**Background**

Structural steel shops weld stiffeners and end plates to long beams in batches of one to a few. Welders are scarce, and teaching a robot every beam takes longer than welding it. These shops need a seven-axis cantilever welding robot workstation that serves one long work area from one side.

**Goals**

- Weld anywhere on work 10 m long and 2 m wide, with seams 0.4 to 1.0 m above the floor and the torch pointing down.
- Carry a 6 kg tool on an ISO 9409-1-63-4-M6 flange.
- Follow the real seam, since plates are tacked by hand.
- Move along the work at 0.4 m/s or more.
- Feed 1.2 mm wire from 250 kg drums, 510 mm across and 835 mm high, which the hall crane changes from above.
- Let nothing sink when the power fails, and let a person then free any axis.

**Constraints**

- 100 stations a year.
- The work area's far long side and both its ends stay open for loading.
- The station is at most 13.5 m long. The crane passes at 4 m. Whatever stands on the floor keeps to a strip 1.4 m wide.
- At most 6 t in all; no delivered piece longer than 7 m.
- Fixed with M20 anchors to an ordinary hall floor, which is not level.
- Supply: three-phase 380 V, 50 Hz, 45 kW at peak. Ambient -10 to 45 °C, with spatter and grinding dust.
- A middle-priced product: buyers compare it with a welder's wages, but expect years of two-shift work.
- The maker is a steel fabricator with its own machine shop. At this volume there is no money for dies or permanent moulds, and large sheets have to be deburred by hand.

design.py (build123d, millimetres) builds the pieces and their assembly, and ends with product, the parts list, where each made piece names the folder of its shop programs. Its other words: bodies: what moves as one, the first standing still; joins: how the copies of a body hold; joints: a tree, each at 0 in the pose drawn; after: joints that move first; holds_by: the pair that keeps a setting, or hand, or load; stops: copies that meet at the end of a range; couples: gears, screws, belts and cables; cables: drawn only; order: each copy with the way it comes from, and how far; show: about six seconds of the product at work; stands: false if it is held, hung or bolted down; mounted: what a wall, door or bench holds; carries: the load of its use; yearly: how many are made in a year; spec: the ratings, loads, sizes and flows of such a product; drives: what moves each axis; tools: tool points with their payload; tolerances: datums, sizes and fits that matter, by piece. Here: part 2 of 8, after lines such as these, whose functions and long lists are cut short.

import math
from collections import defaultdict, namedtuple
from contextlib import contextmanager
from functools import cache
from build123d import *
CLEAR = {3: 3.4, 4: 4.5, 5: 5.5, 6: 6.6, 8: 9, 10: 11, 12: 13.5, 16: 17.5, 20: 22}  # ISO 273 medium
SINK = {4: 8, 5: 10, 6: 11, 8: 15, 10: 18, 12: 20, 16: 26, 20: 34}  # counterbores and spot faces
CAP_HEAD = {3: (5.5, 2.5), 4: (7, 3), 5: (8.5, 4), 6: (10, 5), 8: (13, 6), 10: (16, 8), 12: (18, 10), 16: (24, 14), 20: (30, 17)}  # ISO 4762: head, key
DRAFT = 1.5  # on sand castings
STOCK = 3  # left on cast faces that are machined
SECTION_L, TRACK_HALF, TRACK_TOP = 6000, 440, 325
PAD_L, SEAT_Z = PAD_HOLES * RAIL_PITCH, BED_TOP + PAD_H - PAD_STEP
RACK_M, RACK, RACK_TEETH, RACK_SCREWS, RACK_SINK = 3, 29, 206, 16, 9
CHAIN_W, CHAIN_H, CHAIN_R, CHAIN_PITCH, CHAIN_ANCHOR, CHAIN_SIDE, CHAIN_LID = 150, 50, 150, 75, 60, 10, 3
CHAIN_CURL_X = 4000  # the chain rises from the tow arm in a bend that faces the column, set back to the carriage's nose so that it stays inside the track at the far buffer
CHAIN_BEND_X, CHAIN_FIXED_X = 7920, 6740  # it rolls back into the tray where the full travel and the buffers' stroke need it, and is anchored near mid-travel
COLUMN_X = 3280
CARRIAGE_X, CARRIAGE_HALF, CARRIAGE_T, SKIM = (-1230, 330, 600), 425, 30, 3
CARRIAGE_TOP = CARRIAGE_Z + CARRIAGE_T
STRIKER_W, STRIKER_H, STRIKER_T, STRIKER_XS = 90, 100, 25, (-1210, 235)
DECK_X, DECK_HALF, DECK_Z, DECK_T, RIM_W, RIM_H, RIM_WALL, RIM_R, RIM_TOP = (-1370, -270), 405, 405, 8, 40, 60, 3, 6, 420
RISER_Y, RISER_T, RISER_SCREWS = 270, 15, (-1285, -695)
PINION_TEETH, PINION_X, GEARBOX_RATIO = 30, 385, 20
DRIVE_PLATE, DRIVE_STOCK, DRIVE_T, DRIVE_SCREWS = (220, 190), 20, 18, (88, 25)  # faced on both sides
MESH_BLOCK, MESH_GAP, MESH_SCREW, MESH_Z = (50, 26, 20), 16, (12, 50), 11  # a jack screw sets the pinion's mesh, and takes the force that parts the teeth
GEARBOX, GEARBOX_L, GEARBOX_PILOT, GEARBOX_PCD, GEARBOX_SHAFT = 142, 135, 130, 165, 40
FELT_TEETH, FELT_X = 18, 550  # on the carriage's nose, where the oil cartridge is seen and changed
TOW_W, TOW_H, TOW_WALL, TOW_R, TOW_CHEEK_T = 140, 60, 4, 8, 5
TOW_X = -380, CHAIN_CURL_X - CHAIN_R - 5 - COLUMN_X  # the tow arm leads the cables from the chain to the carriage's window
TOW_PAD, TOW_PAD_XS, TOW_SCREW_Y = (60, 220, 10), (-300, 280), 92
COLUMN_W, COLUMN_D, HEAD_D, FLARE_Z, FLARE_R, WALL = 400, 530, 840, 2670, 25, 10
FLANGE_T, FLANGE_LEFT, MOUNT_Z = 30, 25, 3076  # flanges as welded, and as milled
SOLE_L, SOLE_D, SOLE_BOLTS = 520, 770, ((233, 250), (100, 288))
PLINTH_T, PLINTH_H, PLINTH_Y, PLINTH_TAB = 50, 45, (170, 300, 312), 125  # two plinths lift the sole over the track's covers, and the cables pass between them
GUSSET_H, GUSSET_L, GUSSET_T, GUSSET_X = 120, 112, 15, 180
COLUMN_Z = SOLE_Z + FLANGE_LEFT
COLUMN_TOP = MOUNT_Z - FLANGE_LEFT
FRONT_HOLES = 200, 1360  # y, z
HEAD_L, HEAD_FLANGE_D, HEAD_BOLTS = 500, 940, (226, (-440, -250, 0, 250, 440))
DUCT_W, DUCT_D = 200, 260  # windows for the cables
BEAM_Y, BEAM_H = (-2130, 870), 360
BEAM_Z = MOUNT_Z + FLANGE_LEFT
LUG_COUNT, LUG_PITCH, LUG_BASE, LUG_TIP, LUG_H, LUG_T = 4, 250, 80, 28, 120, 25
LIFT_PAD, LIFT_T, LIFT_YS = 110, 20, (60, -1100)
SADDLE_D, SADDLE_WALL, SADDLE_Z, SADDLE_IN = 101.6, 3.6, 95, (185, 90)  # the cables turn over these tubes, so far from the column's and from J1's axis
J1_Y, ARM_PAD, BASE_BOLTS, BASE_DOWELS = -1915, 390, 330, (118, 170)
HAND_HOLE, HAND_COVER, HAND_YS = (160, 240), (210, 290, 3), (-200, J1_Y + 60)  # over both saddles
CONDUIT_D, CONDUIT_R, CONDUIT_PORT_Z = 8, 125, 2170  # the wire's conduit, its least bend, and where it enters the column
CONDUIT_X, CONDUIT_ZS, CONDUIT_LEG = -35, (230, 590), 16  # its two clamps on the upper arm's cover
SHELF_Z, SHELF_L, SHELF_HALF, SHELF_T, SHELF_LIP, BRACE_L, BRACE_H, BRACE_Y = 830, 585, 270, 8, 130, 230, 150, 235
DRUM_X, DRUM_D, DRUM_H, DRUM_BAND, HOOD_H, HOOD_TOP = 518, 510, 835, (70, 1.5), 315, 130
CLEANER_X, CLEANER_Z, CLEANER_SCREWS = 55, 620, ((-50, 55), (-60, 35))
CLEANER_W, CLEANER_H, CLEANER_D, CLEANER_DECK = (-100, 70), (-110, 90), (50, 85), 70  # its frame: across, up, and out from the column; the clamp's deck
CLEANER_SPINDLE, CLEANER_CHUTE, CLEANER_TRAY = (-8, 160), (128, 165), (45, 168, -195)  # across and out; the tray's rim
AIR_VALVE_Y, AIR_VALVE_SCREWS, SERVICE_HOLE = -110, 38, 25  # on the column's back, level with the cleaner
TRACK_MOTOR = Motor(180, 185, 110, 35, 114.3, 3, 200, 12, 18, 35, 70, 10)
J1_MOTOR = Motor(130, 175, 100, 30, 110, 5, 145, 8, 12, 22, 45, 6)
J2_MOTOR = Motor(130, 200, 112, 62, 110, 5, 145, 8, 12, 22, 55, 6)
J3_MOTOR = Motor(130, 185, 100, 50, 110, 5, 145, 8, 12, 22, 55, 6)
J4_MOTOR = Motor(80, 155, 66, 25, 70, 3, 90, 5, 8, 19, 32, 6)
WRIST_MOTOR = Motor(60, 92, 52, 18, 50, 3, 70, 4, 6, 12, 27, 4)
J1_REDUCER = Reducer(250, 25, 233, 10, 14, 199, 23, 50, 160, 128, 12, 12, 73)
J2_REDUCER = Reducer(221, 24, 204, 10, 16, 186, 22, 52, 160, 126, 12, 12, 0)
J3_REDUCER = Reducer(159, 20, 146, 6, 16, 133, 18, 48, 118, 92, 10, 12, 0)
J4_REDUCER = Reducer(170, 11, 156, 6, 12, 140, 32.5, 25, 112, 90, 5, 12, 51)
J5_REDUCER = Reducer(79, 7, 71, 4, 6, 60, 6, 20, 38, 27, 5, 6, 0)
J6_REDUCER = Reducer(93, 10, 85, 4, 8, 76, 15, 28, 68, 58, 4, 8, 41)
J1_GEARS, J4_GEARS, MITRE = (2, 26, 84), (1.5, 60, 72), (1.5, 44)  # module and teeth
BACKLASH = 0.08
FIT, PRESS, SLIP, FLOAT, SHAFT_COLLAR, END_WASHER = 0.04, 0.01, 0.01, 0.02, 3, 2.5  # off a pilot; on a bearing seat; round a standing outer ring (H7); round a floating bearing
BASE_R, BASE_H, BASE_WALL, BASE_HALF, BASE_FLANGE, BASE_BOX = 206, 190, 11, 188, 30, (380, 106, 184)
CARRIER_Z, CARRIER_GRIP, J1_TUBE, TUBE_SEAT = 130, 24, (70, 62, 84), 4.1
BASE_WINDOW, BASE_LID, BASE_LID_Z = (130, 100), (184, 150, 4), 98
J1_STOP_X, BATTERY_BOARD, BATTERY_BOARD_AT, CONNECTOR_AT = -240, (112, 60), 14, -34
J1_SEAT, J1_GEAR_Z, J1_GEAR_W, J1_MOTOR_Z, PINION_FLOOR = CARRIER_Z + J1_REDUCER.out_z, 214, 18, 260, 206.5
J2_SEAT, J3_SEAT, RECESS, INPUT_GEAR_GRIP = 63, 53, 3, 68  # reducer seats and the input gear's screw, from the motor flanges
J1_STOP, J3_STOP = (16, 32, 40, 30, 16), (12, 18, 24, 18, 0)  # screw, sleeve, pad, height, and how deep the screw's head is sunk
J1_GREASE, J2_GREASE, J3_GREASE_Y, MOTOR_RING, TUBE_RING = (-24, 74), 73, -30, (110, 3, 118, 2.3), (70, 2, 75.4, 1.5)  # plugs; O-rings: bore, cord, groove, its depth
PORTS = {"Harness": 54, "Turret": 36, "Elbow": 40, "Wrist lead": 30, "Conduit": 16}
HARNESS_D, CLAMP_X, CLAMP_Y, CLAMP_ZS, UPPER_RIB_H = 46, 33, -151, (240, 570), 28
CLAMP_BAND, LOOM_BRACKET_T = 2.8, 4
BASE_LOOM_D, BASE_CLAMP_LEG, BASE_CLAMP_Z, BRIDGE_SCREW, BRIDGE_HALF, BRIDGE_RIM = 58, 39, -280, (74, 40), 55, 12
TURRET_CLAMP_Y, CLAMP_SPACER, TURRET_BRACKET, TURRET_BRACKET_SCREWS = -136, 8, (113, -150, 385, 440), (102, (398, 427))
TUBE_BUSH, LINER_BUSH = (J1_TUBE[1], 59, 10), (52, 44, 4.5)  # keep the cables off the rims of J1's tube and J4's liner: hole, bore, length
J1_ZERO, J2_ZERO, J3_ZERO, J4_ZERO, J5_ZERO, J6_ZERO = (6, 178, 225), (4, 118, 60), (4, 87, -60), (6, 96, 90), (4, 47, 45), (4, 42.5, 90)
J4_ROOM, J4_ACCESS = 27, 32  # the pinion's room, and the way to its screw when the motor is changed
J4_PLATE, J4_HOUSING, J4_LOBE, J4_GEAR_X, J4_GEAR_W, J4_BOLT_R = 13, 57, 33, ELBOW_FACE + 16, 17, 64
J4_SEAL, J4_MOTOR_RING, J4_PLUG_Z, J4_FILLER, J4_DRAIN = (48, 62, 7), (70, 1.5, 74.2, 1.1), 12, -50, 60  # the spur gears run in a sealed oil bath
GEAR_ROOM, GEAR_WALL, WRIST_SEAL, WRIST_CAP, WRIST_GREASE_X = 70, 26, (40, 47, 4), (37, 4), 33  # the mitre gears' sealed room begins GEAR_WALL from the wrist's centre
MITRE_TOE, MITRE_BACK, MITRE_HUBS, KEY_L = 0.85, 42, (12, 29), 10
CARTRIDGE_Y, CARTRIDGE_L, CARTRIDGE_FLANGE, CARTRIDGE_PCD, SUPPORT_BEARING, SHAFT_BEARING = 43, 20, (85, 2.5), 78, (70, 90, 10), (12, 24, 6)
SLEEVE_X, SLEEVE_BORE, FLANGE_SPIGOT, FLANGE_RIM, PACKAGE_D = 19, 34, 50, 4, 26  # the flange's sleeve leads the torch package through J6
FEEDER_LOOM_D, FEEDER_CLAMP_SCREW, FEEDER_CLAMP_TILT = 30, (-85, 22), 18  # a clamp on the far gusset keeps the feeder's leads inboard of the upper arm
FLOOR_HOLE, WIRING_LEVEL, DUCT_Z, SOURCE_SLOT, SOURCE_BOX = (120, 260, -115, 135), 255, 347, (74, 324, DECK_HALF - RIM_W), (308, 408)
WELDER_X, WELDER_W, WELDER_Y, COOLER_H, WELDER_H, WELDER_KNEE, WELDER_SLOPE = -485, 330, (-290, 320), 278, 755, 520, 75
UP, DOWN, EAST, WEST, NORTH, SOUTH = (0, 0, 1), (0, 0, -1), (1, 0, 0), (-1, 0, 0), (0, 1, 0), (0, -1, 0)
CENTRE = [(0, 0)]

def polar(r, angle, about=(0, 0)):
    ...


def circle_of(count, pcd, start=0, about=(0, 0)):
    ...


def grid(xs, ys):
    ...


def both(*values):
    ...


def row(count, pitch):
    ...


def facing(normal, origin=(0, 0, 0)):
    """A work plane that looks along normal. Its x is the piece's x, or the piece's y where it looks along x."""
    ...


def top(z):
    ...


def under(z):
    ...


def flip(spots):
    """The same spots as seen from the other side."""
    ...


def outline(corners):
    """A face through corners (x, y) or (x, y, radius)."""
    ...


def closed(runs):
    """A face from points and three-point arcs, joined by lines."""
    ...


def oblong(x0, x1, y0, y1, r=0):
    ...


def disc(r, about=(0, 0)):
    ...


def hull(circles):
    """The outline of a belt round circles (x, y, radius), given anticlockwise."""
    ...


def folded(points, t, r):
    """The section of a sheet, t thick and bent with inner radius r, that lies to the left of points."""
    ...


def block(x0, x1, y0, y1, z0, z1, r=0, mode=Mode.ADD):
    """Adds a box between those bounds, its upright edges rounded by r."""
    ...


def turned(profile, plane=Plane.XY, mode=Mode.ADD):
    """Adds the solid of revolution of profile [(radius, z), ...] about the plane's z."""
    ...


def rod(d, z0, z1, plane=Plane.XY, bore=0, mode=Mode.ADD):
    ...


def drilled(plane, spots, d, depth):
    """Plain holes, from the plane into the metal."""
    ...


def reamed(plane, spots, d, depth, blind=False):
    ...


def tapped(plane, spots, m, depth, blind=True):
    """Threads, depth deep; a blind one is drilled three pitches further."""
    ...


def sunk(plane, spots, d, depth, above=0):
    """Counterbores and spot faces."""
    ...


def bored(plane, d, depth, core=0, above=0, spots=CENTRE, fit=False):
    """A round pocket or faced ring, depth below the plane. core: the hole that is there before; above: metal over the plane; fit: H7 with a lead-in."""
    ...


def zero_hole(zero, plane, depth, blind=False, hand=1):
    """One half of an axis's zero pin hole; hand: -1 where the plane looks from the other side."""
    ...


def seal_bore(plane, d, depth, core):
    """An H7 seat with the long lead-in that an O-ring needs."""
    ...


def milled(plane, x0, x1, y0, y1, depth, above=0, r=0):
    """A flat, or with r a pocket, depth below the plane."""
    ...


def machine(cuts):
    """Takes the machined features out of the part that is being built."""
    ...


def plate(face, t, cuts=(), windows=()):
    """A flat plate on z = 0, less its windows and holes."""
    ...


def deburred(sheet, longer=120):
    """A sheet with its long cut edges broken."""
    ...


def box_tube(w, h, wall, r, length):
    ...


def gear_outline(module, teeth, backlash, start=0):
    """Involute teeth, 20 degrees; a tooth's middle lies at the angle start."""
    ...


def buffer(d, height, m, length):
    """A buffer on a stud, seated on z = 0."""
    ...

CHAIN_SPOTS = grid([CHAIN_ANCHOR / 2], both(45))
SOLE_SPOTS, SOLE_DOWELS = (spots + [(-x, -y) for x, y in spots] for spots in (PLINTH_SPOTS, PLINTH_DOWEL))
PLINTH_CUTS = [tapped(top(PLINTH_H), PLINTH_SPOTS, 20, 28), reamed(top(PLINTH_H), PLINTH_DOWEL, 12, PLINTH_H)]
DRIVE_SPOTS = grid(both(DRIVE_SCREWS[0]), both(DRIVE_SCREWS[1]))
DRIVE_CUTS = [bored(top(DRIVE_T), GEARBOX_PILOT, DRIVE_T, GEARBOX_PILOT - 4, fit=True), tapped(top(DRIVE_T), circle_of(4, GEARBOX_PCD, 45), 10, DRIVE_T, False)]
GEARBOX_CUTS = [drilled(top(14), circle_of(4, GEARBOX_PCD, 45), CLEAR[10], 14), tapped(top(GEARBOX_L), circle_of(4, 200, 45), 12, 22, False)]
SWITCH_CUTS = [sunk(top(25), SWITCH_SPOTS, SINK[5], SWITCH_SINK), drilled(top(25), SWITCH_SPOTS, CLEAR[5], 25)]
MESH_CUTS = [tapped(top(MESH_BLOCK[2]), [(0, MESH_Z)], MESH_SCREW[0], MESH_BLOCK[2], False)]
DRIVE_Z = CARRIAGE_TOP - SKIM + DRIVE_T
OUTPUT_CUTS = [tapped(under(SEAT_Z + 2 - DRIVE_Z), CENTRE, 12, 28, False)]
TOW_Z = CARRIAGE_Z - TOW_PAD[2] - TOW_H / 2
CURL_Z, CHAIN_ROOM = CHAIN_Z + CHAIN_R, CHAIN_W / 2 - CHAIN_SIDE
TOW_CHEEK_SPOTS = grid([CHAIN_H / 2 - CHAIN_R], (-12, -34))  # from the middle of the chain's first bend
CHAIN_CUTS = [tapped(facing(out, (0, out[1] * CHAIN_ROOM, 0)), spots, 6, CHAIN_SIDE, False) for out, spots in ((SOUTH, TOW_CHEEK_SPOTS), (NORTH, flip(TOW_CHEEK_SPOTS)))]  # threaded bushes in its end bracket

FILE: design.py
@cache
def make_striker():
    return plate(outline([(-STRIKER_W / 2, 0), (-STRIKER_W / 2, -STRIKER_H, 10), (STRIKER_W / 2, -STRIKER_H, 10), (STRIKER_W / 2, 0)]), STRIKER_T)


RISER_CUTS = [tapped(facing(NORTH, (0, DECK_Z - DECK_T, RISER_T / 2)), grid(RISER_SCREWS, [0]), 8, 16)]


@cache
def make_deck_riser():
    (x0, x1), seat, rim = DECK_X, DECK_Z - DECK_T, RIM_TOP - RIM_H - 1
    return plate(outline([(CARRIAGE_X[0] + 30, CARRIAGE_TOP), (x1 - 10, CARRIAGE_TOP), (x1 - 10, rim), (x1 - RIM_W - 2, rim), (x1 - RIM_W - 2, seat), (x0 + RIM_W + 2, seat),
                          (x0 + RIM_W + 2, rim), (x0 + 10, rim), (x0 + 10, rim - 20)]), RISER_T, RISER_CUTS, [oblong(WELDER_X - 85, WELDER_X + 85, DUCT_Z - 30, DUCT_Z + 30, 15)])


def rim_tube(length):
    with BuildPart() as tube:
        add(box_tube(RIM_W, RIM_H, RIM_WALL, RIM_R, length + 2 * RIM_W))
        extrude(outline([(-length / 2, -RIM_W / 2), (length / 2, -RIM_W / 2), (length / 2 - RIM_W, RIM_W / 2), (RIM_W - length / 2, RIM_W / 2)]), RIM_H, both=True, mode=Mode.INTERSECT)
    return tube.part


@cache
def make_deck_side_tube():
    return rim_tube(DECK_X[1] - DECK_X[0])


@cache
def make_deck_end_tube():
    return rim_tube(2 * DECK_HALF)


def drive_blank(t):  # the slots let the mesh be set
    w, h = DRIVE_PLATE
    with BuildPart() as part:
        block(-w / 2, w / 2, -h / 2, h / 2, 0, t, 10)
        rod(GEARBOX_PILOT - 4, 0, t, mode=Mode.SUBTRACT)
        with BuildSketch():
            with Locations(*DRIVE_SPOTS):
                SlotOverall(20, 14.5, rotation=90)
        extrude(amount=t, mode=Mode.SUBTRACT)
    return part.part


@cache
def make_drive_plate():
    with BuildPart() as part:
        add(drive_blank(DRIVE_T))
        machine(DRIVE_CUTS)
    return part.part


@cache
def make_mesh_block():
    w, h, t = MESH_BLOCK
    return plate(outline([(-w / 2, 0), (w / 2, 0), (w / 2, h, 8), (-w / 2, h, 8)]), t, MESH_CUTS)


@cache
def make_track_gearbox_case():
    with BuildPart() as case:
        rod(GEARBOX_PILOT - 0.04, -15, GEARBOX_L - 22)
        block(-GEARBOX / 2, GEARBOX / 2, -GEARBOX / 2, GEARBOX / 2, 0, 14, 10)
        block(-90, 90, -90, 90, GEARBOX_L - 22, GEARBOX_L, 14)
        turned([(0, -15), (GEARBOX_SHAFT / 2 + 0.1, -15), (GEARBOX_SHAFT / 2 + 0.1, 9.9), (50.5, 9.9), (50.5, 48), (28.1, 48), (28.1, 69.9), (34.1, 69.9), (34.1, 82.1), (28.1, 82.1), (28.1, GEARBOX_L - 5), (57.15, GEARBOX_L - 5), (57.15, GEARBOX_L), (0, GEARBOX_L)], mode=Mode.SUBTRACT)
        machine(GEARBOX_CUTS)
    return case.part


@cache
def make_track_gearbox_output():
    with BuildPart() as shaft:
        rod(GEARBOX_SHAFT, SEAT_Z + 2 - DRIVE_Z, 10)
        rod(GEARBOX_SHAFT + 10, SEAT_Z + 46 - DRIVE_Z, -16)
        rod(100, 10, 47)  # planet carrier
        block(0, GEARBOX_SHAFT / 2 + 3, -6, 6, SEAT_Z + 2 - DRIVE_Z, SEAT_Z + 46 - DRIVE_Z)  # key
        machine(OUTPUT_CUTS)
    return shaft.part


@cache
def make_track_gearbox_input():
    with BuildPart() as hub:
        rod(56, 47.5, GEARBOX_L - 12)
        rod(68, 70, 82)
        keyed_bore(TRACK_MOTOR, GEARBOX_L - TRACK_MOTOR.shaft_l - 1, GEARBOX_L)
    return hub.part


def rack_phase(x, teeth):
    """Where a tooth of a pinion at x stands, so that it meshes with the rack."""
    return 90 + (COLUMN_X + x - SECTION_L) % (math.pi * RACK_M) / (math.pi * RACK_M) * 360 / teeth


@cache
def make_track_pinion():
    with BuildPart() as pinion:
        extrude(gear_outline(RACK_M, PINION_TEETH, 0.15, rack_phase(PINION_X, PINION_TEETH)), 30, dir=UP)
        rod(70, 30, 45)
        rod(GEARBOX_SHAFT, 0, 45, mode=Mode.SUBTRACT)
        block(0, GEARBOX_SHAFT / 2 + 3.3, -6, 6, 0, 45, mode=Mode.SUBTRACT)
    return pinion.part


@cache
def make_lubricator():  # oil cartridge on the felt pinion's hollow axle, which passes the core of its M16 hole
    foot = SEAT_Z + 2 - CARRIAGE_TOP
    with BuildPart() as part:
        turned([(0, foot), (6.5, foot), (6.5, foot + 2), (5, foot + 2), (5, foot + 26.4), (6.5, foot + 26.4), (6.5, -CARRIAGE_T), (8, -CARRIAGE_T), (8, 0), (14, 0), (14, 10), (30, 22), (30, 85, 8), (0, 85)])
    return part.part


@cache
def make_felt_pinion():
    with BuildPart() as pinion:
        extrude(gear_outline(RACK_M, FELT_TEETH, 0.3, rack_phase(FELT_X, FELT_TEETH)), 24, dir=UP)
        rod(10.2, 0, 24, mode=Mode.SUBTRACT)
    return pinion.part


@cache
def make_limit_switch():
    with BuildPart() as switch:
        block(-32, 32, -20, 20, 0, 25, 4)
        rod(18, 20, 34, facing(SOUTH, (0, 0, 13)))
        machine(SWITCH_CUTS)
    return switch.part


def plinth_outline():
    """Beyond its middle bolts it leaves the guide blocks' screws free."""
    inner, outer, tab = PLINTH_Y
    side = [(SOLE_L / 2, inner, 12), (SOLE_L / 2, outer, 12), (PLINTH_TAB + tab - outer, outer, 10), (PLINTH_TAB, tab, 10)]
    return outline(side + [(-x, y, r) for x, y, r in side[::-1]])


@cache
def make_column_plinth():
    return plate(plinth_outline(), PLINTH_H, PLINTH_CUTS)


@cache
def make_tow_arm():
    return box_tube(TOW_W, TOW_H, TOW_WALL, TOW_R, TOW_X[1] - TOW_X[0])


@cache
def make_tow_pad():
    w, h, t = TOW_PAD
    return plate(oblong(-w / 2, w / 2, -h / 2, h / 2, 10), t, [drilled(top(t), grid([0], both(TOW_SCREW_Y)), CLEAR[10] + 1, t)])


@cache
def make_tow_cheek():  # its origin is the middle of the chain's first bend, whose inner curve it carries on down to the arm
    inner, back, foot = CHAIN_R - CHAIN_H, COLUMN_X + TOW_X[1] - CHAIN_CURL_X, TOW_Z - TOW_H / 2 - CURL_Z
    curve = tuple(Vector(*polar(inner, angle)) for angle in (181, 210, 235))
    return plate(closed([(Vector(back, curve[0].Y),), curve, (Vector(curve[2].X, foot),), (Vector(back, foot),)]), TOW_CHEEK_T, [drilled(top(TOW_CHEEK_T), TOW_CHEEK_SPOTS, CLEAR[6] + 0.4, TOW_CHEEK_T)])


@cache
def make_chain_anchor():
    with BuildPart() as anchor:
        block(0, CHAIN_ANCHOR, -CHAIN_W / 2, CHAIN_W / 2, 0, CHAIN_H)
        block(0, CHAIN_ANCHOR, CHAIN_SIDE - CHAIN_W / 2, CHAIN_W / 2 - CHAIN_SIDE, 4, CHAIN_H, mode=Mode.SUBTRACT)
        machine([drilled(top(4), CHAIN_SPOTS, CLEAR[8], 4)])
    return anchor.part


def chain_band(outer, inner):
    """The side view of what lies between those radii of the chain's bends."""
    edge = lambda r: [tuple(Vector(*polar(r, angle)) for angle in (180, 135, 90)), tuple(Vector(*polar(r, angle, (CHAIN_BEND_X - CHAIN_CURL_X, 0))) for angle in (90, 0, -90)), (Vector(CHAIN_FIXED_X + CHAIN_ANCHOR - CHAIN_CURL_X, -r),)]
    return Plane.XZ * closed(edge(outer) + [run[::-1] for run in edge(inner)[::-1]])


@cache
def make_drag_chain():  # its origin is the middle of the bend over the tow arm; lids keep the spatter out
    run, r, back, inner = CHAIN_BEND_X - CHAIN_CURL_X, CHAIN_R, CHAIN_R - CHAIN_LID, CHAIN_R - CHAIN_H
    joints = [Rot(0, angle, 0) * Pos(0, 0, r) for angle in (-60, -30)] + [Pos(k * CHAIN_PITCH, 0, r) for k in range(run // CHAIN_PITCH)]
    joints += [Pos(run, 0, 0) * Rot(0, angle, 0) * Pos(0, 0, r) for angle in range(0, 180, 30)] + [Pos(run - k * CHAIN_PITCH, 0, -r) for k in range((CHAIN_BEND_X - CHAIN_FIXED_X - CHAIN_ANCHOR) // CHAIN_PITCH)]
    with BuildPart() as chain:
        extrude(chain_band(r, inner), CHAIN_W / 2, both=True)
        extrude(chain_band(r, back), CHAIN_ROOM, both=True, mode=Mode.SUBTRACT)
        block(-back, -inner, -CHAIN_ROOM, CHAIN_ROOM, -CHAIN_ANCHOR, 0)  # end bracket
        extrude(chain_band(back - CHAIN_LID, inner + CHAIN_LID), CHAIN_ROOM - CHAIN_SIDE, both=True, mode=Mode.SUBTRACT)
        for x, z in ((CHAIN_LID - back, 0), (-back, -0.4 * CHAIN_ANCHOR)):
            block(x, -inner - CHAIN_LID, CHAIN_SIDE - CHAIN_ROOM, CHAIN_ROOM - CHAIN_SIDE, -CHAIN_ANCHOR, z, mode=Mode.SUBTRACT)
        with Locations(*joints):
            Box(2, 2 * CHAIN_ROOM, 2 * CHAIN_H + 2, mode=Mode.SUBTRACT)
        machine(CHAIN_CUTS)
    return chain.part


# ================================================================ column and beam
HEAD_SPOTS = grid(both(HEAD_BOLTS[0]), HEAD_BOLTS[1])
HEAD_DOWELS = [(HEAD_BOLTS[0], -300), (-HEAD_BOLTS[0], 300)]
BASE_SPOTS = grid(both(BASE_BOLTS / 2), both(BASE_BOLTS / 2))
BASE_DOWEL_SPOTS = grid([BASE_DOWELS[0]], both(BASE_DOWELS[1]))
CLEANER_SPOTS = grid(*CLEANER_SCREWS)
SOLE_OUTLINE = oblong(-SOLE_L / 2, SOLE_L / 2, -SOLE_D / 2, SOLE_D / 2, 12)
HEAD_OUTLINE = oblong(-HEAD_L / 2, HEAD_L / 2, -HEAD_FLANGE_D / 2, HEAD_FLANGE_D / 2, 12)
PAD_SIDE = [(ARM_PAD / 2, ARM_PAD / 2, 12), (-ARM_PAD / 2, ARM_PAD / 2, 12), (-ARM_PAD / 2, BASE_BOX[1] + 4, 12), (-BASE_BOX[0], BASE_BOX[1] + 4, 12)]  # its tongue closes the base's terminal box
ARM_PAD_OUTLINE = outline(PAD_SIDE + [(x, -y, r) for x, y, r in PAD_SIDE[::-1]])
SEAT = top(FLANGE_LEFT)
SOLE_CUTS = [drilled(SEAT, SOLE_SPOTS, CLEAR[20], FLANGE_LEFT), reamed(SEAT, flip(SOLE_DOWELS), 12, FLANGE_LEFT)]
HEAD_CUTS = [tapped(SEAT, HEAD_SPOTS, 16, FLANGE_LEFT, False), reamed(SEAT, HEAD_DOWELS, 12, FLANGE_LEFT)]
BEAM_FLANGE_CUTS = [drilled(SEAT, HEAD_SPOTS, CLEAR[16], FLANGE_LEFT), reamed(SEAT, flip(HEAD_DOWELS), 12, FLANGE_LEFT)]
ARM_PAD_CUTS = [tapped(SEAT, BASE_SPOTS, 20, FLANGE_LEFT, False), reamed(SEAT, BASE_DOWEL_SPOTS, 10, FLANGE_LEFT)]
HAND_SPOTS = grid(both(HAND_COVER[0] / 2 - 12), row(3, HAND_COVER[1] / 2 - 12))
BRIDGE_SEAT, BRIDGE_SPOTS = top(MOUNT_Z - BEAM_Z - BEAM_H + WALL), grid([BRIDGE_SCREW[0]], both(BRIDGE_SCREW[1]))  # in the arm's axes; the hand hole's cover closes these threads
BEAM_TOP_CUTS = [tapped(top(WALL), [(x, middle + y) for middle in HAND_YS for x, y in HAND_SPOTS] + [(y, J1_Y - x) for x, y in BRIDGE_SPOTS], 6, WALL, False)]
LIFT_CUTS = [tapped(top(LIFT_T), CENTRE, 20, LIFT_T, False)]
ARM_SIDE_CUTS = [tapped(facing(SOUTH, (CLEANER_X, -COLUMN_D / 2, CLEANER_Z)), CLEANER_SPOTS, 8, WALL, False)]
ARM_SIDE_CUTS += [drilled(ARM_SIDE_CUTS[0].plane, CENTRE, SERVICE_HOLE, WALL)]
AIR_VALVE_SPOTS, AIR_VALVE_PLANE = grid(both(AIR_VALVE_SCREWS), [0]), facing(UP, (AIR_VALVE_Y, CLEANER_Z, WALL))
COLUMN_BACK_CUTS = [tapped(AIR_VALVE_PLANE, AIR_VALVE_SPOTS, 6, WALL, False), drilled(AIR_VALVE_PLANE, CENTRE, SERVICE_HOLE, WALL)]
SHELF_X = COLUMN_W / 2


def duct():
    return oblong(-DUCT_W / 2, DUCT_W / 2, -DUCT_D / 2, DUCT_D / 2, 50)

def column_face(windows, cuts=()):
    side = [(COLUMN_D / 2, COLUMN_Z), (COLUMN_D / 2, FLARE_Z, FLARE_R), (HEAD_D / 2, COLUMN_TOP)]
    return plate(outline(side + [(-c[0], *c[1:]) for c in side[::-1]]), WALL, cuts, windows)


def column_front():
    return column_face([oblong(-120, 120, COLUMN_Z + 30, COLUMN_Z + 130, 30), *(disc(5, (y, FRONT_HOLES[1])) for y in both(FRONT_HOLES[0]))])


@cache
def make_column_front():
    return deburred(column_front())


def column_back():
    return column_face([disc(PORTS["Conduit"] / 2, (0, CONDUIT_PORT_Z))], COLUMN_BACK_CUTS)


@cache
def make_column_back():
    return deburred(column_back())


FLARE_SLOPE = math.atan2((HEAD_D - COLUMN_D) / 2, COLUMN_TOP - FLARE_Z)


@cache
def make_column_far_side():
    """Ends square, so that its inner edge meets the head flange and the weld fills the vee."""
    drop = WALL * math.sin(FLARE_SLOPE)
    line = [(-HEAD_D / 2, COLUMN_TOP), (-COLUMN_D / 2, FLARE_Z), (-COLUMN_D / 2, COLUMN_Z)]
    line[0] = (line[0][0] + drop * math.tan(FLARE_SLOPE), COLUMN_TOP - drop)
    with BuildPart() as side:
        extrude(Plane.YZ * folded(line, WALL, FLARE_R), COLUMN_W / 2 - WALL, both=True)
    return side.part


@cache
def make_column_arm_side():
    with BuildPart() as side:
        add(make_column_far_side())
        machine(ARM_SIDE_CUTS)
    return side.part


def bulkhead(w, h, window):
    x, y, snipe = w / 2, h / 2, 15
    return plate(outline([(x, snipe - y), (x, y - snipe), (x - snipe, y), (snipe - x, y), (-x, y - snipe), (-x, snipe - y), (snipe - x, -y), (x - snipe, -y)]), WALL, windows=[window])


@cache
def make_column_diaphragm():
    return bulkhead(COLUMN_W - 2 * WALL, COLUMN_D - 2 * WALL, duct())


def flange_blank(face):
    return plate(face, FLANGE_T, windows=[duct()])


def flange(face, cuts):
    """z = 0 is the face that is welded on; the seat looks up."""
    return plate(face, FLANGE_LEFT, cuts, [duct()])


@cache
def make_column_sole():
    return flange(SOLE_OUTLINE, SOLE_CUTS)


@cache
def make_column_head():
    return flange(HEAD_OUTLINE, HEAD_CUTS)


@cache
def make_beam_flange():
    return flange(HEAD_OUTLINE, BEAM_FLANGE_CUTS)


@cache
def make_arm_pad():
    return flange(ARM_PAD_OUTLINE, ARM_PAD_CUTS)


@cache
def make_column_gusset():
    return plate(outline([(0, 10), (10, 0), (GUSSET_L, 0), (GUSSET_L, 15), (15, GUSSET_H), (0, GUSSET_H)]), GUSSET_T)


def beam_bottom():
    return plate(oblong(-COLUMN_W / 2, COLUMN_W / 2, *BEAM_Y), WALL, windows=[duct(), Pos(0, J1_Y) * Rot(0, 0, 90) * duct()])


@cache
def make_beam_bottom():
    return deburred(beam_bottom())


def beam_top():
    w, h = HAND_HOLE
    return plate(oblong(-COLUMN_W / 2, COLUMN_W / 2, *BEAM_Y), WALL, [drilled(top(WALL), grid([0], LIFT_YS), 26, WALL), *BEAM_TOP_CUTS], [oblong(-w / 2, w / 2, y - h / 2, y + h / 2, 40) for y in HAND_YS])


@cache
def make_beam_top():
    return deburred(beam_top())


@cache
def make_hand_hole_cover():
    w, h, t = HAND_COVER
    return deburred(plate(oblong(-w / 2, w / 2, -h / 2, h / 2, 12), t, [drilled(top(t), HAND_SPOTS, CLEAR[6] + 0.4, t)]))


@cache
def make_beam_web():
    return deburred(plate(oblong(*BEAM_Y, WALL, BEAM_H - WALL), WALL))


@cache
def make_beam_end():
    return plate(oblong(WALL - COLUMN_W / 2, COLUMN_W / 2 - WALL, WALL - BEAM_H / 2, BEAM_H / 2 - WALL), WALL)


@cache
def make_beam_bulkhead():
    return bulkhead(COLUMN_W - 2 * WALL, BEAM_H - 2 * WALL, oblong(-DUCT_D / 2, DUCT_D / 2, -DUCT_W / 2, DUCT_W / 2, 50))


@cache
def make_beam_gusset():
    return plate(outline([(-LUG_BASE / 2, 0), (LUG_BASE / 2, 0), (LUG_TIP / 2, LUG_H, 8), (-LUG_TIP / 2, LUG_H, 8)]), LUG_T)


@cache
def make_cable_saddle():
    with BuildPart() as saddle:
        rod(SADDLE_D, WALL - COLUMN_W / 2, COLUMN_W / 2 - WALL, facing(EAST), SADDLE_D - 2 * SADDLE_WALL)
    return saddle.part


@cache
def make_lifting_pad():
    return plate(oblong(-LIFT_PAD / 2, LIFT_PAD / 2, -LIFT_PAD / 2, LIFT_PAD / 2, 10), LIFT_T, LIFT_CUTS)


def drum_shelf():  # x = 0 at the column, z = 0 its underside; three lips keep the drum on
    r, lip_x = 12, (215, SHELF_L - 75)
    with BuildPart() as shelf:
        block(0, SHELF_L - r - SHELF_T, r + SHELF_T - SHELF_HALF, SHELF_HALF - r - SHELF_T, 0, SHELF_T)
        extrude(Plane.YZ.offset(lip_x[0]) * folded([(-SHELF_HALF, SHELF_LIP), (-SHELF_HALF, 0), (SHELF_HALF, 0), (SHELF_HALF, SHELF_LIP)], SHELF_T, r), lip_x[1] - lip_x[0], dir=EAST)
        extrude(Plane.XZ * folded([(100, 0), (SHELF_L, 0), (SHELF_L, SHELF_LIP)], SHELF_T, r), SHELF_HALF - r - SHELF_T, both=True)
        fillet([e for e in shelf.edges().group_by(Axis.Z)[-1] if abs(e.length - SHELF_T) < 0.01], 25)
    return shelf.part


@cache
def make_drum_shelf():
    return deburred(drum_shelf(), SHELF_HALF)


@cache
def make_shelf_brace():
    return plate(outline([(0, 0), (0, -BRACE_H), (25, -BRACE_H), (BRACE_L, -20), (BRACE_L, 0)]), WALL, windows=[outline([(30, -30, 8), (30, 50 - BRACE_H, 8), (BRACE_L - 90, -30, 8)])])


@cache
def make_wire_drum():  # the coil lies between the wall and a core
    r = DRUM_D / 2
    with BuildPart() as drum:
        turned([(0, 0), (r, 0, 8), (r, DRUM_H), (r - 8, DRUM_H), (r - 8, DRUM_H - 200), (160, DRUM_H - 200), (160, 12), (0, 12)])
    return drum.part


@cache
def make_drum_band():  # the steel chime that holds the drum's bottom in
    r, (h, t) = DRUM_D / 2, DRUM_BAND
    with BuildPart() as band:
        turned([(r, 8), (r + t, 8), (r + t, h - 14), (r + 2 * t, h - 11), (r + 2 * t, h - 3), (r + t, h), (r, h)])
    return band.part


@cache
def make_drum_hood():
    r, t, crown = DRUM_D / 2, 3, HOOD_TOP / 2
    with BuildPart() as hood:
        turned([(r - 8, 0), (r, 0), (r, -12), (r + t, -12), (r + t, t), (r - 6, t), (crown, HOOD_H), (crown - 20, HOOD_H), (crown - 20, HOOD_H - t), (crown - t, HOOD_H - t)])
    return hood.part


@cache
def make_hood_cap():
    with BuildPart() as cap:
        turned([(6, 0), (HOOD_TOP / 2 + 3, 0), (HOOD_TOP / 2 + 3, 12, 3), (12, 12), (12, 24), (6, 24)])
    return cap.part


def upright(x, z, y=0):
    """The work plane of something that stands on the torch cleaner."""
    return facing(NORTH, (x, y, z))


@cache
def make_cleaner_body():  # z = 0 against the column, y upward
    (x0, x1), (y0, y1), (z0, z1), (u, v), deck = CLEANER_W, CLEANER_H, CLEANER_D, CLEANER_SPINDLE, CLEANER_DECK
    chute, rim = upright(*CLEANER_CHUTE), upright(*CLEANER_TRAY)
    with BuildPart() as body:
        block(-60, 65, -75, 50, 0, 10, 12)  # foot
        block(-35, 35, -75, 50, 10, z0, 12)
        block(x0 + 12, x1, y0, y1, z0, z1)  # frame
        rod(52, y0, deck, upright(u, z1 + 12))  # feed cylinder
        extrude(upright(u, v, deck) * hull([(-45, v - z1 - 5, 20), (-45, -15, 20), (58, -15, 20), (58, v - z1 - 5, 20)]), 12, dir=NORTH)
        extrude(upright(u, v, deck + 12) * outline([(12, -24), (50, -24, 8), (50, 24, 8), (12, 24), (12, 12), (22, 0), (12, -12)]), 78, dir=NORTH)  # vee block for the nozzle
        extrude(upright(u, v, deck + 12) * oblong(-42, -28, -20, 20, 4), 60, dir=NORTH)
        turned([(0, 16), (7, 16), (7, 26), (22, 26, 3), (22, 62, 3), (12, 62), (12, 74, 3), (0, 74)], facing(WEST, (u, deck + 68, v)))  # clamp cylinder
        rod(14, deck + 12, deck + 55, upright(u, v), 8)  # reamer
        rod(12, y0, deck, upright(u + 45, v - 16))  # guide rod
        block(x1, CLEANER_CHUTE[0], 0, 30, z0 + 5, z1)  # arm of the wire cutter
        block(CLEANER_CHUTE[0] - 25, CLEANER_CHUTE[0], 0, 30, z1, CLEANER_CHUTE[1])
        extrude(chute.offset(35) * oblong(-34, 34, -26, 26, 8), 135, dir=SOUTH)  # chute for the wire's ends
        loft([chute.offset(-100) * oblong(-34, 34, -26, 26, 8), chute.offset(-135) * oblong(-22, 12, -14, 14, 8)], ruled=True)
        extrude(chute.offset(-135) * oblong(-22, 12, -14, 14, 8), 100, dir=SOUTH)
        loft([rim * oblong(-98, 100, -62, 62, 22), rim.offset(-85) * oblong(-66, 80, -38, 38, 16)], ruled=True)  # chip tray
        loft([rim * oblong(-95, 80, -59, 59, 19), rim.offset(-82) * oblong(-64, 68, -36, 36, 14)], ruled=True, mode=Mode.SUBTRACT)
        machine([drilled(top(10), CLEANER_SPOTS, CLEAR[8], 10), sunk(top(10), CLEANER_SPOTS, SINK[8], 0, z1)])
    return body.part


@cache
def make_cleaner_top_cover():
    (x0, x1), y1, z0 = CLEANER_W, CLEANER_H[1], CLEANER_D[0]
    with BuildPart() as cover:
        extrude(Pos(0, 0, z0) * outline([(x0 + 22, y1), (x1, y1), (x1, y1 + 95, 14), (x0 + 22, y1 + 95, 14)]), 60, dir=UP)
        fillet(cover.faces().sort_by(Axis.Z)[-1].edges().filter_by(lambda edge: edge.center().Y > y1 + 1), 10)
        block(x0 + 50, x1 - 15, y1 - 20, y1 + 68, z0 + 35, z0 + 60, 14, Mode.SUBTRACT)  # room for the torch
    return cover.part


@cache
def make_cleaner_foot_cover():
    (x0, x1), y0, z0 = CLEANER_W, CLEANER_H[0], CLEANER_D[0]
    with BuildPart() as cover:
        extrude(facing(SOUTH, (0, y0, 0)) * outline([(x0, z0, 10), (x1, z0, 10), (x1, z0 + 108, 25), (x0 + 60, z0 + 108, 40), (x0, z0 + 66, 25)]), 58, dir=SOUTH)
        fillet(cover.faces().sort_by(Axis.Y)[0].edges(), 8)
    return cover.part


@cache
def make_cleaner_valve_box():
    x0, (y0, y1), (z0, z1) = CLEANER_W[0], CLEANER_H, CLEANER_D
    with BuildPart() as box:
        extrude(facing(SOUTH, (0, y0, 0)) * outline([(x0 - 8, z0 - 5, 8), (x0 + 12, z0 - 5), (x0 + 12, z1), (x0 + 26, z1), (x0 + 26, z1 + 28, 6), (x0 - 8, z1 + 28, 14)]), y1 - y0, dir=NORTH)
        extrude(facing(WEST, (x0 - 8, 0, z1 - 2)) * hull([(-20, 0, 5), (80, 0, 5)]), 3, dir=EAST, mode=Mode.SUBTRACT)  # sight slot
    return box.part


@cache
def make_cleaner_bottle():
    with BuildPart() as bottle:
        turned([(0, -72), (24, -72, 10), (24, CLEANER_DECK - 22, 10), (15, CLEANER_DECK - 10), (15, CLEANER_DECK), (0, CLEANER_DECK)], upright(*CLEANER_SPINDLE))
    return bottle.part


@cache
def make_cleaner_cutter():
    seat = upright(*CLEANER_CHUTE, 35)
    with BuildPart() as cutter:
        extrude(seat * oblong(-38, 32, -28, 24, 8), 16, dir=NORTH)
        extrude(seat * outline([(-12, -28), (12, -28), (0, 0, 2)]), 16, dir=NORTH, mode=Mode.SUBTRACT)  # the wire goes into this vee
        for x in both(22):
            rod(12, 16, 22, upright(CLEANER_CHUTE[0] + x, CLEANER_CHUTE[1] - 8, 35))
    return cutter.part


@cache
def make_air_valve():  # z = 0 against the column, y upward; hoses and lead enter from behind
    with BuildPart() as valve:
        block(-AIR_VALVE_SCREWS - 10, AIR_VALVE_SCREWS + 10, -20, 20, 0, 6, 4)
        block(-25, 25, -35, 35, 0, 50, 4)
        block(-15, 15, 35, 75, 10, 42, 3)  # solenoid
        rod(22, 35, 80, facing(SOUTH, (0, 0, 26)))  # silencer
        rod(34, 50, 60)
        block(-5, 5, -20, 20, 60, 72, 3)  # shut-off knob, which takes a padlock
        machine([drilled(top(6), AIR_VALVE_SPOTS, CLEAR[6], 6)])
    return valve.part


# ================================================================ servo motors and reducers (bought)
def keyed_bore(motor, z0, z1):
    rod(motor.shaft, z0, z1, mode=Mode.SUBTRACT)
    block(0, motor.shaft / 2 + motor.key * 0.46, -motor.key / 2, motor.key / 2, z0, z1, mode=Mode.SUBTRACT)


def rotor_profile(m, gap):
    """Shaft, magnet drum, brake disc and encoder disc, from the flange backward."""
    s, drum, end = m.shaft / 2 + gap / 5, 0.26 * m.frame + gap, -m.length - 0.55 * m.cap_l
    steps = [(drum, -m.flange - 8, -0.66 * m.length), (0.3 * m.frame + gap, -0.82 * m.length, -0.82 * m.length - 4), (0.3 * m.cap_d + gap, end + 2, end)]
    profile = [p for r, z0, z1 in steps for p in ((s, z0 + gap), (r, z0 + gap), (r, z1 - gap), (s, z1 - gap))]
    return [(0, m.shaft_l), (s, m.shaft_l), *profile[:-1], (0, end - gap)]


def motor_case(m):
    """Flange on z = 0, body below it, plugs on the side of +y."""
    half, corner = m.frame / 2, m.pcd / 2 / math.sqrt(2) - CAP_HEAD[m.screw][0] / 2 - 1.5
    with BuildPart() as case:
        block(-half, half, -half, half, -m.length, 0, 0.07 * m.frame)
        for turn in range(0, 360, 90):
            extrude(Rot(0, 0, turn) * Pos(0, 0, -m.flange) * oblong(corner, m.frame, corner, m.frame, CAP_HEAD[m.screw][0] / 2), m.length, dir=DOWN, mode=Mode.SUBTRACT)
        turned([(0, -m.length), (m.cap_d / 2, -m.length), (m.cap_d / 2 - 2, -m.length - m.cap_l, m.cap_l / 5), (0, -m.length - m.cap_l)])
        rod(m.pilot - FIT, 0, m.pilot_h)
        plug = 0.14 * m.frame
        block(-plug, plug, half - 1, half + 0.45 * plug, -0.85 * m.length - plug, -0.85 * m.length + plug, 1)
        rod(1.6 * plug, half, half + 1.2 * plug, facing(NORTH, (0, 0, -0.85 * m.length)))  # power and brake
        rod(min(plug, 0.55 * m.cap_l), m.cap_d / 2 - 6, m.cap_d / 2 + plug, facing(NORTH, (0, 0, -m.length - 0.45 * m.cap_l)))  # encoder
        turned(rotor_profile(m, 0.5), mode=Mode.SUBTRACT)
        machine([drilled(top(0), circle_of(4, m.pcd, 45), CLEAR[m.screw], m.flange)])
    return case.part


def rotor_cuts(m):
    return [tapped(top(m.shaft_l), CENTRE, 6, 16, False)] if m != WRIST_MOTOR else []


def motor_rotor(m):
    with BuildPart() as rotor:
        turned(rotor_profile(m, 0))
        rod(m.shaft + 6, m.pilot_h + 0.5, m.pilot_h + SHAFT_COLLAR)
        block(0, m.shaft / 2 + 0.4 * m.key, -m.key / 2, m.key / 2, m.shaft_l * 0.42, m.shaft_l - 2)
        machine(rotor_cuts(m))
    return rotor.part


@cache
def make_track_motor_case():
    return motor_case(TRACK_MOTOR)


@cache
def make_track_motor_rotor():
    return motor_rotor(TRACK_MOTOR)


@cache
def make_j1_motor_case():
    return motor_case(J1_MOTOR)


@cache
def make_j1_motor_rotor():
    return motor_rotor(J1_MOTOR)


@cache
def make_j2_motor_case():
    return motor_case(J2_MOTOR)


@cache
def make_j2_motor_rotor():
    return motor_rotor(J2_MOTOR)


@cache
def make_j3_motor_case():
    return motor_case(J3_MOTOR)


@cache
def make_j3_motor_rotor():
    return motor_rotor(J3_MOTOR)


@cache
def make_j4_motor_case():
    return motor_case(J4_MOTOR)


@cache
def make_j4_motor_rotor():
    return motor_rotor(J4_MOTOR)


@cache
def make_wrist_motor_case():
    return motor_case(WRIST_MOTOR)


@cache
def make_wrist_motor_rotor():
    return motor_rotor(WRIST_MOTOR)


def case_spots(r):
    return circle_of(r.count, r.pcd, 180 / r.count)


def output_spots(r):
    return circle_of(r.out_count, r.out_pcd, 180 / r.out_count)


def output_cuts(r):
    return [tapped(top(r.out_z), output_spots(r), r.out_screw, 2 * r.out_screw + 2, False)]


def carrier_profile(r, floor, gap):
    out, z = r.out_d / 2 + gap, 0.5 * r.out_z
    return [(0, floor - gap), (out, floor - gap), (out, z - 4 - gap), (out + 2.5, z - 4 - gap), (out + 2.5, z + gap), (out, z + gap), (out, r.out_z), (0, r.out_z)]


def ring_groove(r):
    rod(r.pilot + 1, -11, -7, bore=r.pilot - 4.8, mode=Mode.SUBTRACT)


def reducer_case(r, floor, shaft=0, groove=False):
    """The flange's seat on z = 0, the output toward +z. floor: how far back the output reaches."""
    with BuildPart() as case:
        rod(r.pilot - FIT, -r.back, r.out_z - 5)
        chamfer(case.edges().filter_by(GeomType.CIRCLE), 0.8)
        rod(r.od, 0, r.flange)
        turned(carrier_profile(r, floor, 0.1), mode=Mode.SUBTRACT)
        rod(shaft + 0.2 if shaft else r.out_d + 0.2, -r.back, r.out_z, mode=Mode.SUBTRACT)
        if groove:
            ring_groove(r)
        machine([drilled(top(r.flange), case_spots(r), CLEAR[r.screw], r.flange)])
    return case.part


def reducer_output(r, floor, bores):
    with BuildPart() as output:
        turned(carrier_profile(r, floor, 0))
        for d, z0, z1 in bores:
            rod(d, z0, z1, mode=Mode.SUBTRACT)
        machine(output_cuts(r))
    return output.part


def cycloidal_case(r):
    return reducer_case(r, 1 - r.back, groove=True)


def cycloidal_output(r, seat):
    return reducer_output(r, 1 - r.back, [(41, -r.back, 63 - seat), (25, -r.back, 91 - seat)])


def input_gear():  # its cone leads the seal's lip on
    with BuildPart() as gear:
        turned([(0, 8), (19.5, 8), (20, 9), (20, 56), (17, 62), (12, 62), (12, 90), (0, 90)])
        keyed_bore(J2_MOTOR, 8, J2_MOTOR.shaft_l + 1)
        machine([sunk(top(90), CENTRE, SINK[6], 90 - INPUT_GEAR_GRIP), drilled(top(90), CENTRE, CLEAR[6], 50)])
    return gear.part


def wave_input(r, shaft, d, length):
    """The input, with the key in its end."""
    key, end = WRIST_MOTOR.key, -r.back - length
    with BuildPart() as part:
        rod(shaft, -r.back - 0.1, r.out_z - RECESS - 1 if r.bore else 6)
        rod(d, end, -r.back - 0.1)
        block(0, d / 2 + 0.4 * key, -key / 2, key / 2, end + 1, end + 1 + KEY_L)
        if r.bore:
            rod(r.bore, end, r.out_z, mode=Mode.SUBTRACT)
    return part.part


J4_INPUT_L, J4_INPUT_D, J4_SHAFT, J6_INPUT_L, J6_SHAFT = 7, 70, 60, 12, 46
J4_GEAR_SPOTS = circle_of(6, 61)
J4_INPUT_CUTS = [tapped(under(-J4_REDUCER.back - J4_INPUT_L), J4_GEAR_SPOTS, 4, 4.5, False)]
J4_OUTPUT_CUTS = [tapped(top(J4_REDUCER.out_z), circle_of(J4_REDUCER.out_count, J4_REDUCER.out_pcd), J4_REDUCER.out_screw, 7.5, False)]


@cache
def make_j1_reducer_case():
    return cycloidal_case(J1_REDUCER)


@cache
def make_j1_reducer_carrier():
    return reducer_output(J1_REDUCER, 1 - J1_REDUCER.back, [(J1_REDUCER.bore, -30, 60), (90.2, -30, 0), (98.2, -12.1, -5.9)])


@cache
def make_j2_reducer_case():
    return cycloidal_case(J2_REDUCER)


@cache
def make_j2_reducer_output():
    return cycloidal_output(J2_REDUCER, J2_SEAT)


@cache
def make_j2_input_gear():
    return input_gear()


@cache
def make_j3_reducer_case():
    return cycloidal_case(J3_REDUCER)


@cache
def make_j3_reducer_output():
    return cycloidal_output(J3_REDUCER, J3_SEAT)


@cache
def make_j3_input_gear():
    return input_gear()


@cache
def make_j4_reducer_case():
    r = J4_REDUCER
    with BuildPart() as case:
        rod(r.pilot - FIT, -r.back, r.out_z - RECESS - 1)
        chamfer(case.edges().filter_by(GeomType.CIRCLE), 0.8)
        rod(r.od, 0, r.flange)
        rod(r.pilot + 2, -0.8 * r.back, 0.5 - 0.8 * r.back, bore=r.pilot - 0.8, mode=Mode.SUBTRACT)  # joint of the input cover
        ring_groove(r)
        machine([drilled(top(r.flange), circle_of(r.count, r.pcd), CLEAR[r.screw], r.flange), sunk(under(-r.back), circle_of(6, 0.86 * r.pilot, 30), 0.07 * r.pilot, 2),
                 bored(top(r.out_z), r.out_d + 0.9, r.out_z - 2), bored(top(r.out_z), J4_SHAFT + 0.9, r.out_z + r.back)])
    return case.part


@cache
def make_j4_reducer_output():
    r = J4_REDUCER
    with BuildPart() as output:
        rod(r.out_d, 2.3, r.out_z)
        chamfer(output.edges().filter_by(GeomType.CIRCLE), 0.5)
        machine([*J4_OUTPUT_CUTS, bored(top(r.out_z), J4_SHAFT + 5, 1), bored(top(r.out_z), J4_SHAFT + 0.9, r.out_z)])
    return output.part


@cache
def make_j4_reducer_input():
    r = J4_REDUCER
    with BuildPart() as shaft:
        rod(J4_SHAFT, -r.back - J4_INPUT_L, r.out_z + 1, bore=r.bore)
        rod(J4_INPUT_D, -r.back - J4_INPUT_L, -r.back - 0.4, bore=r.bore)
        machine(J4_INPUT_CUTS)
        chamfer(shaft.faces().sort_by(Axis.Z)[-1].edges(), 0.5)
    return shaft.part


@cache
def make_j5_reducer_case():
    return reducer_case(J5_REDUCER, 2, 14)


@cache
def make_j5_reducer_output():
    return reducer_output(J5_REDUCER, 2, [(14.2, 0, 6.1)])


@cache
def make_j5_reducer_input():
    return wave_input(J5_REDUCER, 14, WRIST_MOTOR.shaft, 19)


@cache
def make_j6_reducer_case():
    return finished(reducer_case(J6_REDUCER, 2, J6_SHAFT), [zero_hole(J6_ZERO, top(J6_REDUCER.flange), J6_REDUCER.flange)])


@cache
def make_j6_reducer_output():
    return reducer_output(J6_REDUCER, 2, [(J6_SHAFT + 0.2, 0, J6_REDUCER.out_z), (FLANGE_SPIGOT, J6_REDUCER.out_z - RECESS, J6_REDUCER.out_z)])


@cache
def make_j6_reducer_input():
    return wave_input(J6_REDUCER, J6_SHAFT, J6_SHAFT, J6_INPUT_L)


@cache
def make_j1_centre_gear():
    with BuildPart() as gear:
        extrude(gear_outline(J1_GEARS[0], J1_GEARS[2], BACKLASH, 180 / J1_GEARS[2]), J1_GEAR_W, dir=UP)
        rod(90, J1_SEAT + 0.1 - J1_GEAR_Z, 0)
        rod(98, J1_SEAT + 6 - J1_GEAR_Z, J1_SEAT + 12 - J1_GEAR_Z)
        rod(J1_REDUCER.bore, -50, J1_GEAR_W, mode=Mode.SUBTRACT)
    return gear.part


def o_ring(r):
    with BuildPart() as ring:
        Torus(r.pilot / 2 - 0.9, 1.5)
    return ring.part


def lip_seal(shaft, outer, width):  # open toward z = 0, where the grease is; drawn as fitted: when free, its rim is 0.3 larger and its lip 1 smaller
    wall = min(2, (outer - shaft) / 8)
    with BuildPart() as seal:
        turned([(outer / 2, 0), (outer / 2, width), (shaft / 2 + wall / 2, width), (shaft / 2, 0.3 * width), (shaft / 2 + 1.5 * wall, 0.3 * width), (shaft / 2 + 1.5 * wall, width - wall), (outer / 2 - wall, width - wall), (outer / 2 - wall, 0)])
    return seal.part


def bearing_ring(bearing, outer):
    (bore, od, width), wall = bearing, 0.28 * (bearing[1] - bearing[0]) / 2
    with BuildPart() as ring:
        rod(od if outer else bore + 2 * wall, 0, width, bore=bore + 2 * wall + 0.1 if outer else bore)
        if outer:
            for z in (0, width - 0.3):  # shields
                rod(od - 2 * wall, z, z + 0.3, mode=Mode.SUBTRACT)
            rod(od - 2 * wall + 0.1, width / 3 - 0.05, 2 * width / 3 + 0.05, mode=Mode.SUBTRACT)
        else:  # the row of balls in its groove
            rod(od - 2 * wall, width / 3, 2 * width / 3, bore=bore)
    return ring.part


@cache
def make_j1_o_ring():
    return o_ring(J1_REDUCER)


@cache
def make_j2_o_ring():
    return o_ring(J2_REDUCER)


@cache
def make_j3_o_ring():
    return o_ring(J3_REDUCER)


@cache
def make_j4_o_ring():
    return o_ring(J4_REDUCER)


@cache
def make_j4_lip_seal():
    return lip_seal(*J4_SEAL)


@cache
def make_j1_lip_seal():
    return lip_seal(J1_TUBE[0], 90, 10)


@cache
def make_input_lip_seal():
    return lip_seal(40, 62, 7)


@cache
def make_wrist_lip_seal():
    return lip_seal(*WRIST_SEAL)


@cache
def make_support_bearing_inner():
    return bearing_ring(SUPPORT_BEARING, False)


@cache
def make_support_bearing_outer():
    return bearing_ring(SUPPORT_BEARING, True)


@cache
def make_shaft_bearing_inner():
    return bearing_ring(SHAFT_BEARING, False)


@cache
def make_shaft_bearing_outer():
    return bearing_ring(SHAFT_BEARING, True)


@cache
def make_arm_buffer():
    return buffer(30, 20, 8, 12)


def stop_sleeve(m, sleeve, pad, height, sink):
    counterbore = [(SINK[m] / 2, height), (SINK[m] / 2, height - sink)] if sink else []
    return lathed([(m / 2 + 0.25, 0), (sleeve / 2, 0), (sleeve / 2, height), *counterbore, (m / 2 + 0.25, height - sink)])


def stop_pad(m, sleeve, pad, height, sink):
    return lathed([(sleeve / 2, 0), (pad / 2, 0), (pad / 2, height, 1.5), (sleeve / 2, height)])


@cache
def make_j1_stop_sleeve():
    return stop_sleeve(*J1_STOP)


@cache
def make_j1_stop_pad():
    return stop_pad(*J1_STOP)


@cache
def make_j3_stop_sleeve():
    return stop_sleeve(*J3_STOP)


@cache
def make_j3_stop_pad():
    return stop_pad(*J3_STOP)


def face_ring(bore, cord, groove, depth):
    """An O-ring in its groove under z = 0."""
    with BuildPart() as ring:
        with Locations((0, 0, -depth / 2)):
            Torus((bore + cord) / 2, cord / 2)
    return ring.part


@cache
def make_motor_o_ring():
    return face_ring(*MOTOR_RING)


@cache
def make_j4_motor_o_ring():
    return face_ring(*J4_MOTOR_RING)


@cache
def make_tube_o_ring():
    return face_ring(*TUBE_RING)


def end_cap(d, t, over):
    return lathed([(d / 2 - 2, 0), (d / 2 - 0.5, 0), (d / 2 + over, 1.5), (d / 2 + over, t), (0, t), (0, t - 2), (d / 2 - 2, t - 2)])


@cache
def make_access_cap():
    return end_cap(J4_ACCESS, J4_LOBE - J4_ROOM, 0.5)


@cache
def make_wrist_end_cap():
    return end_cap(*WRIST_CAP, 0.3)


def port_bush(d, length):
    """Lines a cast port, 0.6 over its size; its collar lies on z = 0."""
    return lathed([(d / 2 - 2.5, -length), (d / 2 + 0.3, -length), (d / 2 + 0.3, 0), (d / 2 + 3, 0), (d / 2 + 3, 2.5), (d / 2 - 2.5, 2.5, 2)])


@cache
def make_harness_bush():
    return port_bush(PORTS["Harness"], 12)


@cache
def make_turret_bush():
    return port_bush(PORTS["Turret"], 12)


@cache
def make_conduit_bush():
    return port_bush(PORTS["Conduit"], WALL)


@cache
def make_elbow_bush():
    return port_bush(PORTS["Elbow"], 16)


@cache
def make_wrist_lead_bush():
    return port_bush(PORTS["Wrist lead"], 16)


def rim_bush(d, bore, length):
    """A smooth mouth for a cable way, 0.6 over its hole; its collar lies on z = 0."""
    return lathed([(bore / 2, -length, 1), (d / 2 + 0.3, -length), (d / 2 + 0.3, 0), (d / 2 + 3, 0), (d / 2 + 3, 4), (bore / 2, 4, 3)])


@cache
def make_j1_tube_bush():
    return rim_bush(*TUBE_BUSH)


@cache
def make_liner_bush():
    return rim_bush(*LINER_BUSH)


def loom_clamp(d, leg):
    """The loom runs along y; the screw stands leg beside it."""
    axis = left(0, 0, d / 2 + CLAMP_BAND)
    with BuildPart() as clamp:
        rod(d + 2 * CLAMP_BAND, -8, 8, axis)
        block(0, leg + 8, -7.5, 7.5, 0, 2, 2)
        rod(d, -8, 8, axis, mode=Mode.SUBTRACT)
        machine([drilled(top(2), [(leg, 0)], CLEAR[6], 2)])
    return clamp.part


@cache
def make_harness_clamp():
    return loom_clamp(HARNESS_D, CLAMP_X)

@cache
def make_base_clamp():
    return loom_clamp(BASE_LOOM_D, BASE_CLAMP_LEG)


@cache
def make_feeder_clamp():
    return loom_clamp(FEEDER_LOOM_D, CLAMP_X)


@cache
def make_conduit_clamp():
    return loom_clamp(CONDUIT_D, CONDUIT_LEG)


@cache
def make_clamp_spacer():
    return lathed([(3.2, 0), (7, 0), (7, CLAMP_SPACER), (3.2, CLAMP_SPACER)])


@cache
def make_eye_bolt():  # DIN 580 M12
    with BuildPart() as eye:
        turned([(0, -20.5), (6, -20.5), (6, 0), (15, 0), (12, 10), (0, 10)])
        with Locations(facing(SOUTH, (0, 0, 26))):
            Torus(21, 6)
    return eye.part


# ================================================================ arm castings
def tapered(face, height, edge=0, draft=DRAFT):
    """The face drawn up along z with draft, its far edge rounded."""
    with BuildPart() as part:
        extrude(face, height, dir=UP, taper=draft)
        if edge:
            fillet(part.faces().sort_by(Axis.Z)[-1].edges(), edge)
    return part.part


def cheek(face, y0, y1, edge=0, draft=DRAFT):
    """An outline in x and z, drawn from y0 to y1 with draft."""
    solid = tapered(face, abs(y1 - y0), edge, draft)
    return Plane.XZ.offset(-y0).location * (solid.mirror(Plane.XY) if y1 > y0 else solid)


def left(y, x=0, z=0):
    """The work plane at y that looks to the left (+y); its second axis is -z."""
    return facing(NORTH, (x, y, z))


def right(y, x=0, z=0):
    return facing(SOUTH, (x, y, z))


def joint_cuts(motor, r, seat, depth, x, z):
    """Motor seat, seal seat and reducer seat of J2 and J3, all on one axis."""
    near, far, bed = left(0, x, z), right(-depth, x, z), right(-seat, x, z)
    return [bored(near, 192, 0, 46, STOCK), bored(near, motor.pilot, 7, 46, fit=True), bored(left(-7, x, z), 62, 10, 46, fit=True), tapped(near, circle_of(4, motor.pcd, 45), motor.screw, 16),
            bored(far, r.od + 4, depth - seat, r.pilot - 2 * STOCK), seal_bore(bed, r.pilot, r.back + 1, r.pilot - 26), tapped(bed, case_spots(r), r.screw, 2 * r.screw + 5)]


def joint_core(r, seat, depth, x, z):
    chamber, pilot, mouth = r.pilot / 2 - 13, r.pilot / 2 - STOCK, r.od / 2 + 2 - STOCK
    turned([(0, -STOCK), (23, -STOCK), (23, 24), (chamber, 24, 3), (chamber, seat - r.back + 2), (pilot, seat - r.back + 2), (pilot, seat + STOCK), (mouth, seat + STOCK), (mouth, depth), (0, depth)], right(0, x, z), Mode.SUBTRACT)


LID_PLANE = facing(WEST, (-BASE_BOX[0], 0, BASE_LID_Z))
LID_SPOTS = grid(both(BASE_LID[0] / 2 - 12), both(BASE_LID[1] / 2 - 12))
BASE_CUTS = [milled(under(0), -BASE_BOX[0] - 10, BASE_R + 2, -BASE_R - 2, BASE_R + 2, 0, STOCK), drilled(under(0), BASE_SPOTS, CLEAR[20], BASE_FLANGE + 2), reamed(under(0), BASE_DOWEL_SPOTS, 10.02, 20, True),
             sunk(under(CARRIER_Z - CARRIER_GRIP), output_spots(J1_REDUCER), SINK[12] + 2, 0, STOCK),
             bored(top(CARRIER_Z + RECESS), 192, 0, 66, STOCK), bored(top(CARRIER_Z + RECESS), J1_REDUCER.out_d + FIT, RECESS, 66, fit=True), bored(top(CARRIER_Z), J1_TUBE[2] + 0.2, TUBE_SEAT, 66),
             bored(top(CARRIER_Z - TUBE_SEAT), TUBE_RING[2], TUBE_RING[3], 66), bored(top(CARRIER_Z - TUBE_SEAT - TUBE_RING[3]), J1_TUBE[0], CARRIER_GRIP, 66, fit=True), drilled(top(CARRIER_Z), output_spots(J1_REDUCER), CLEAR[12], CARRIER_GRIP),
             sunk(top(BASE_FLANGE), BASE_SPOTS, SINK[20], 0, STOCK), sunk(top(BASE_BOX[2] - 2), [(J1_STOP_X, 0)], J1_STOP[2] + 2, 0, STOCK), tapped(top(BASE_BOX[2] - 2), [(J1_STOP_X, 0)], J1_STOP[0], 24, False),
             milled(LID_PLANE, -BASE_BOX[1] - 2, BASE_BOX[1] + 2, -BASE_LID_Z - 2, BASE_BOX[2] - BASE_LID_Z + 2, 0, 10), tapped(LID_PLANE, LID_SPOTS, 6, 17, False)]
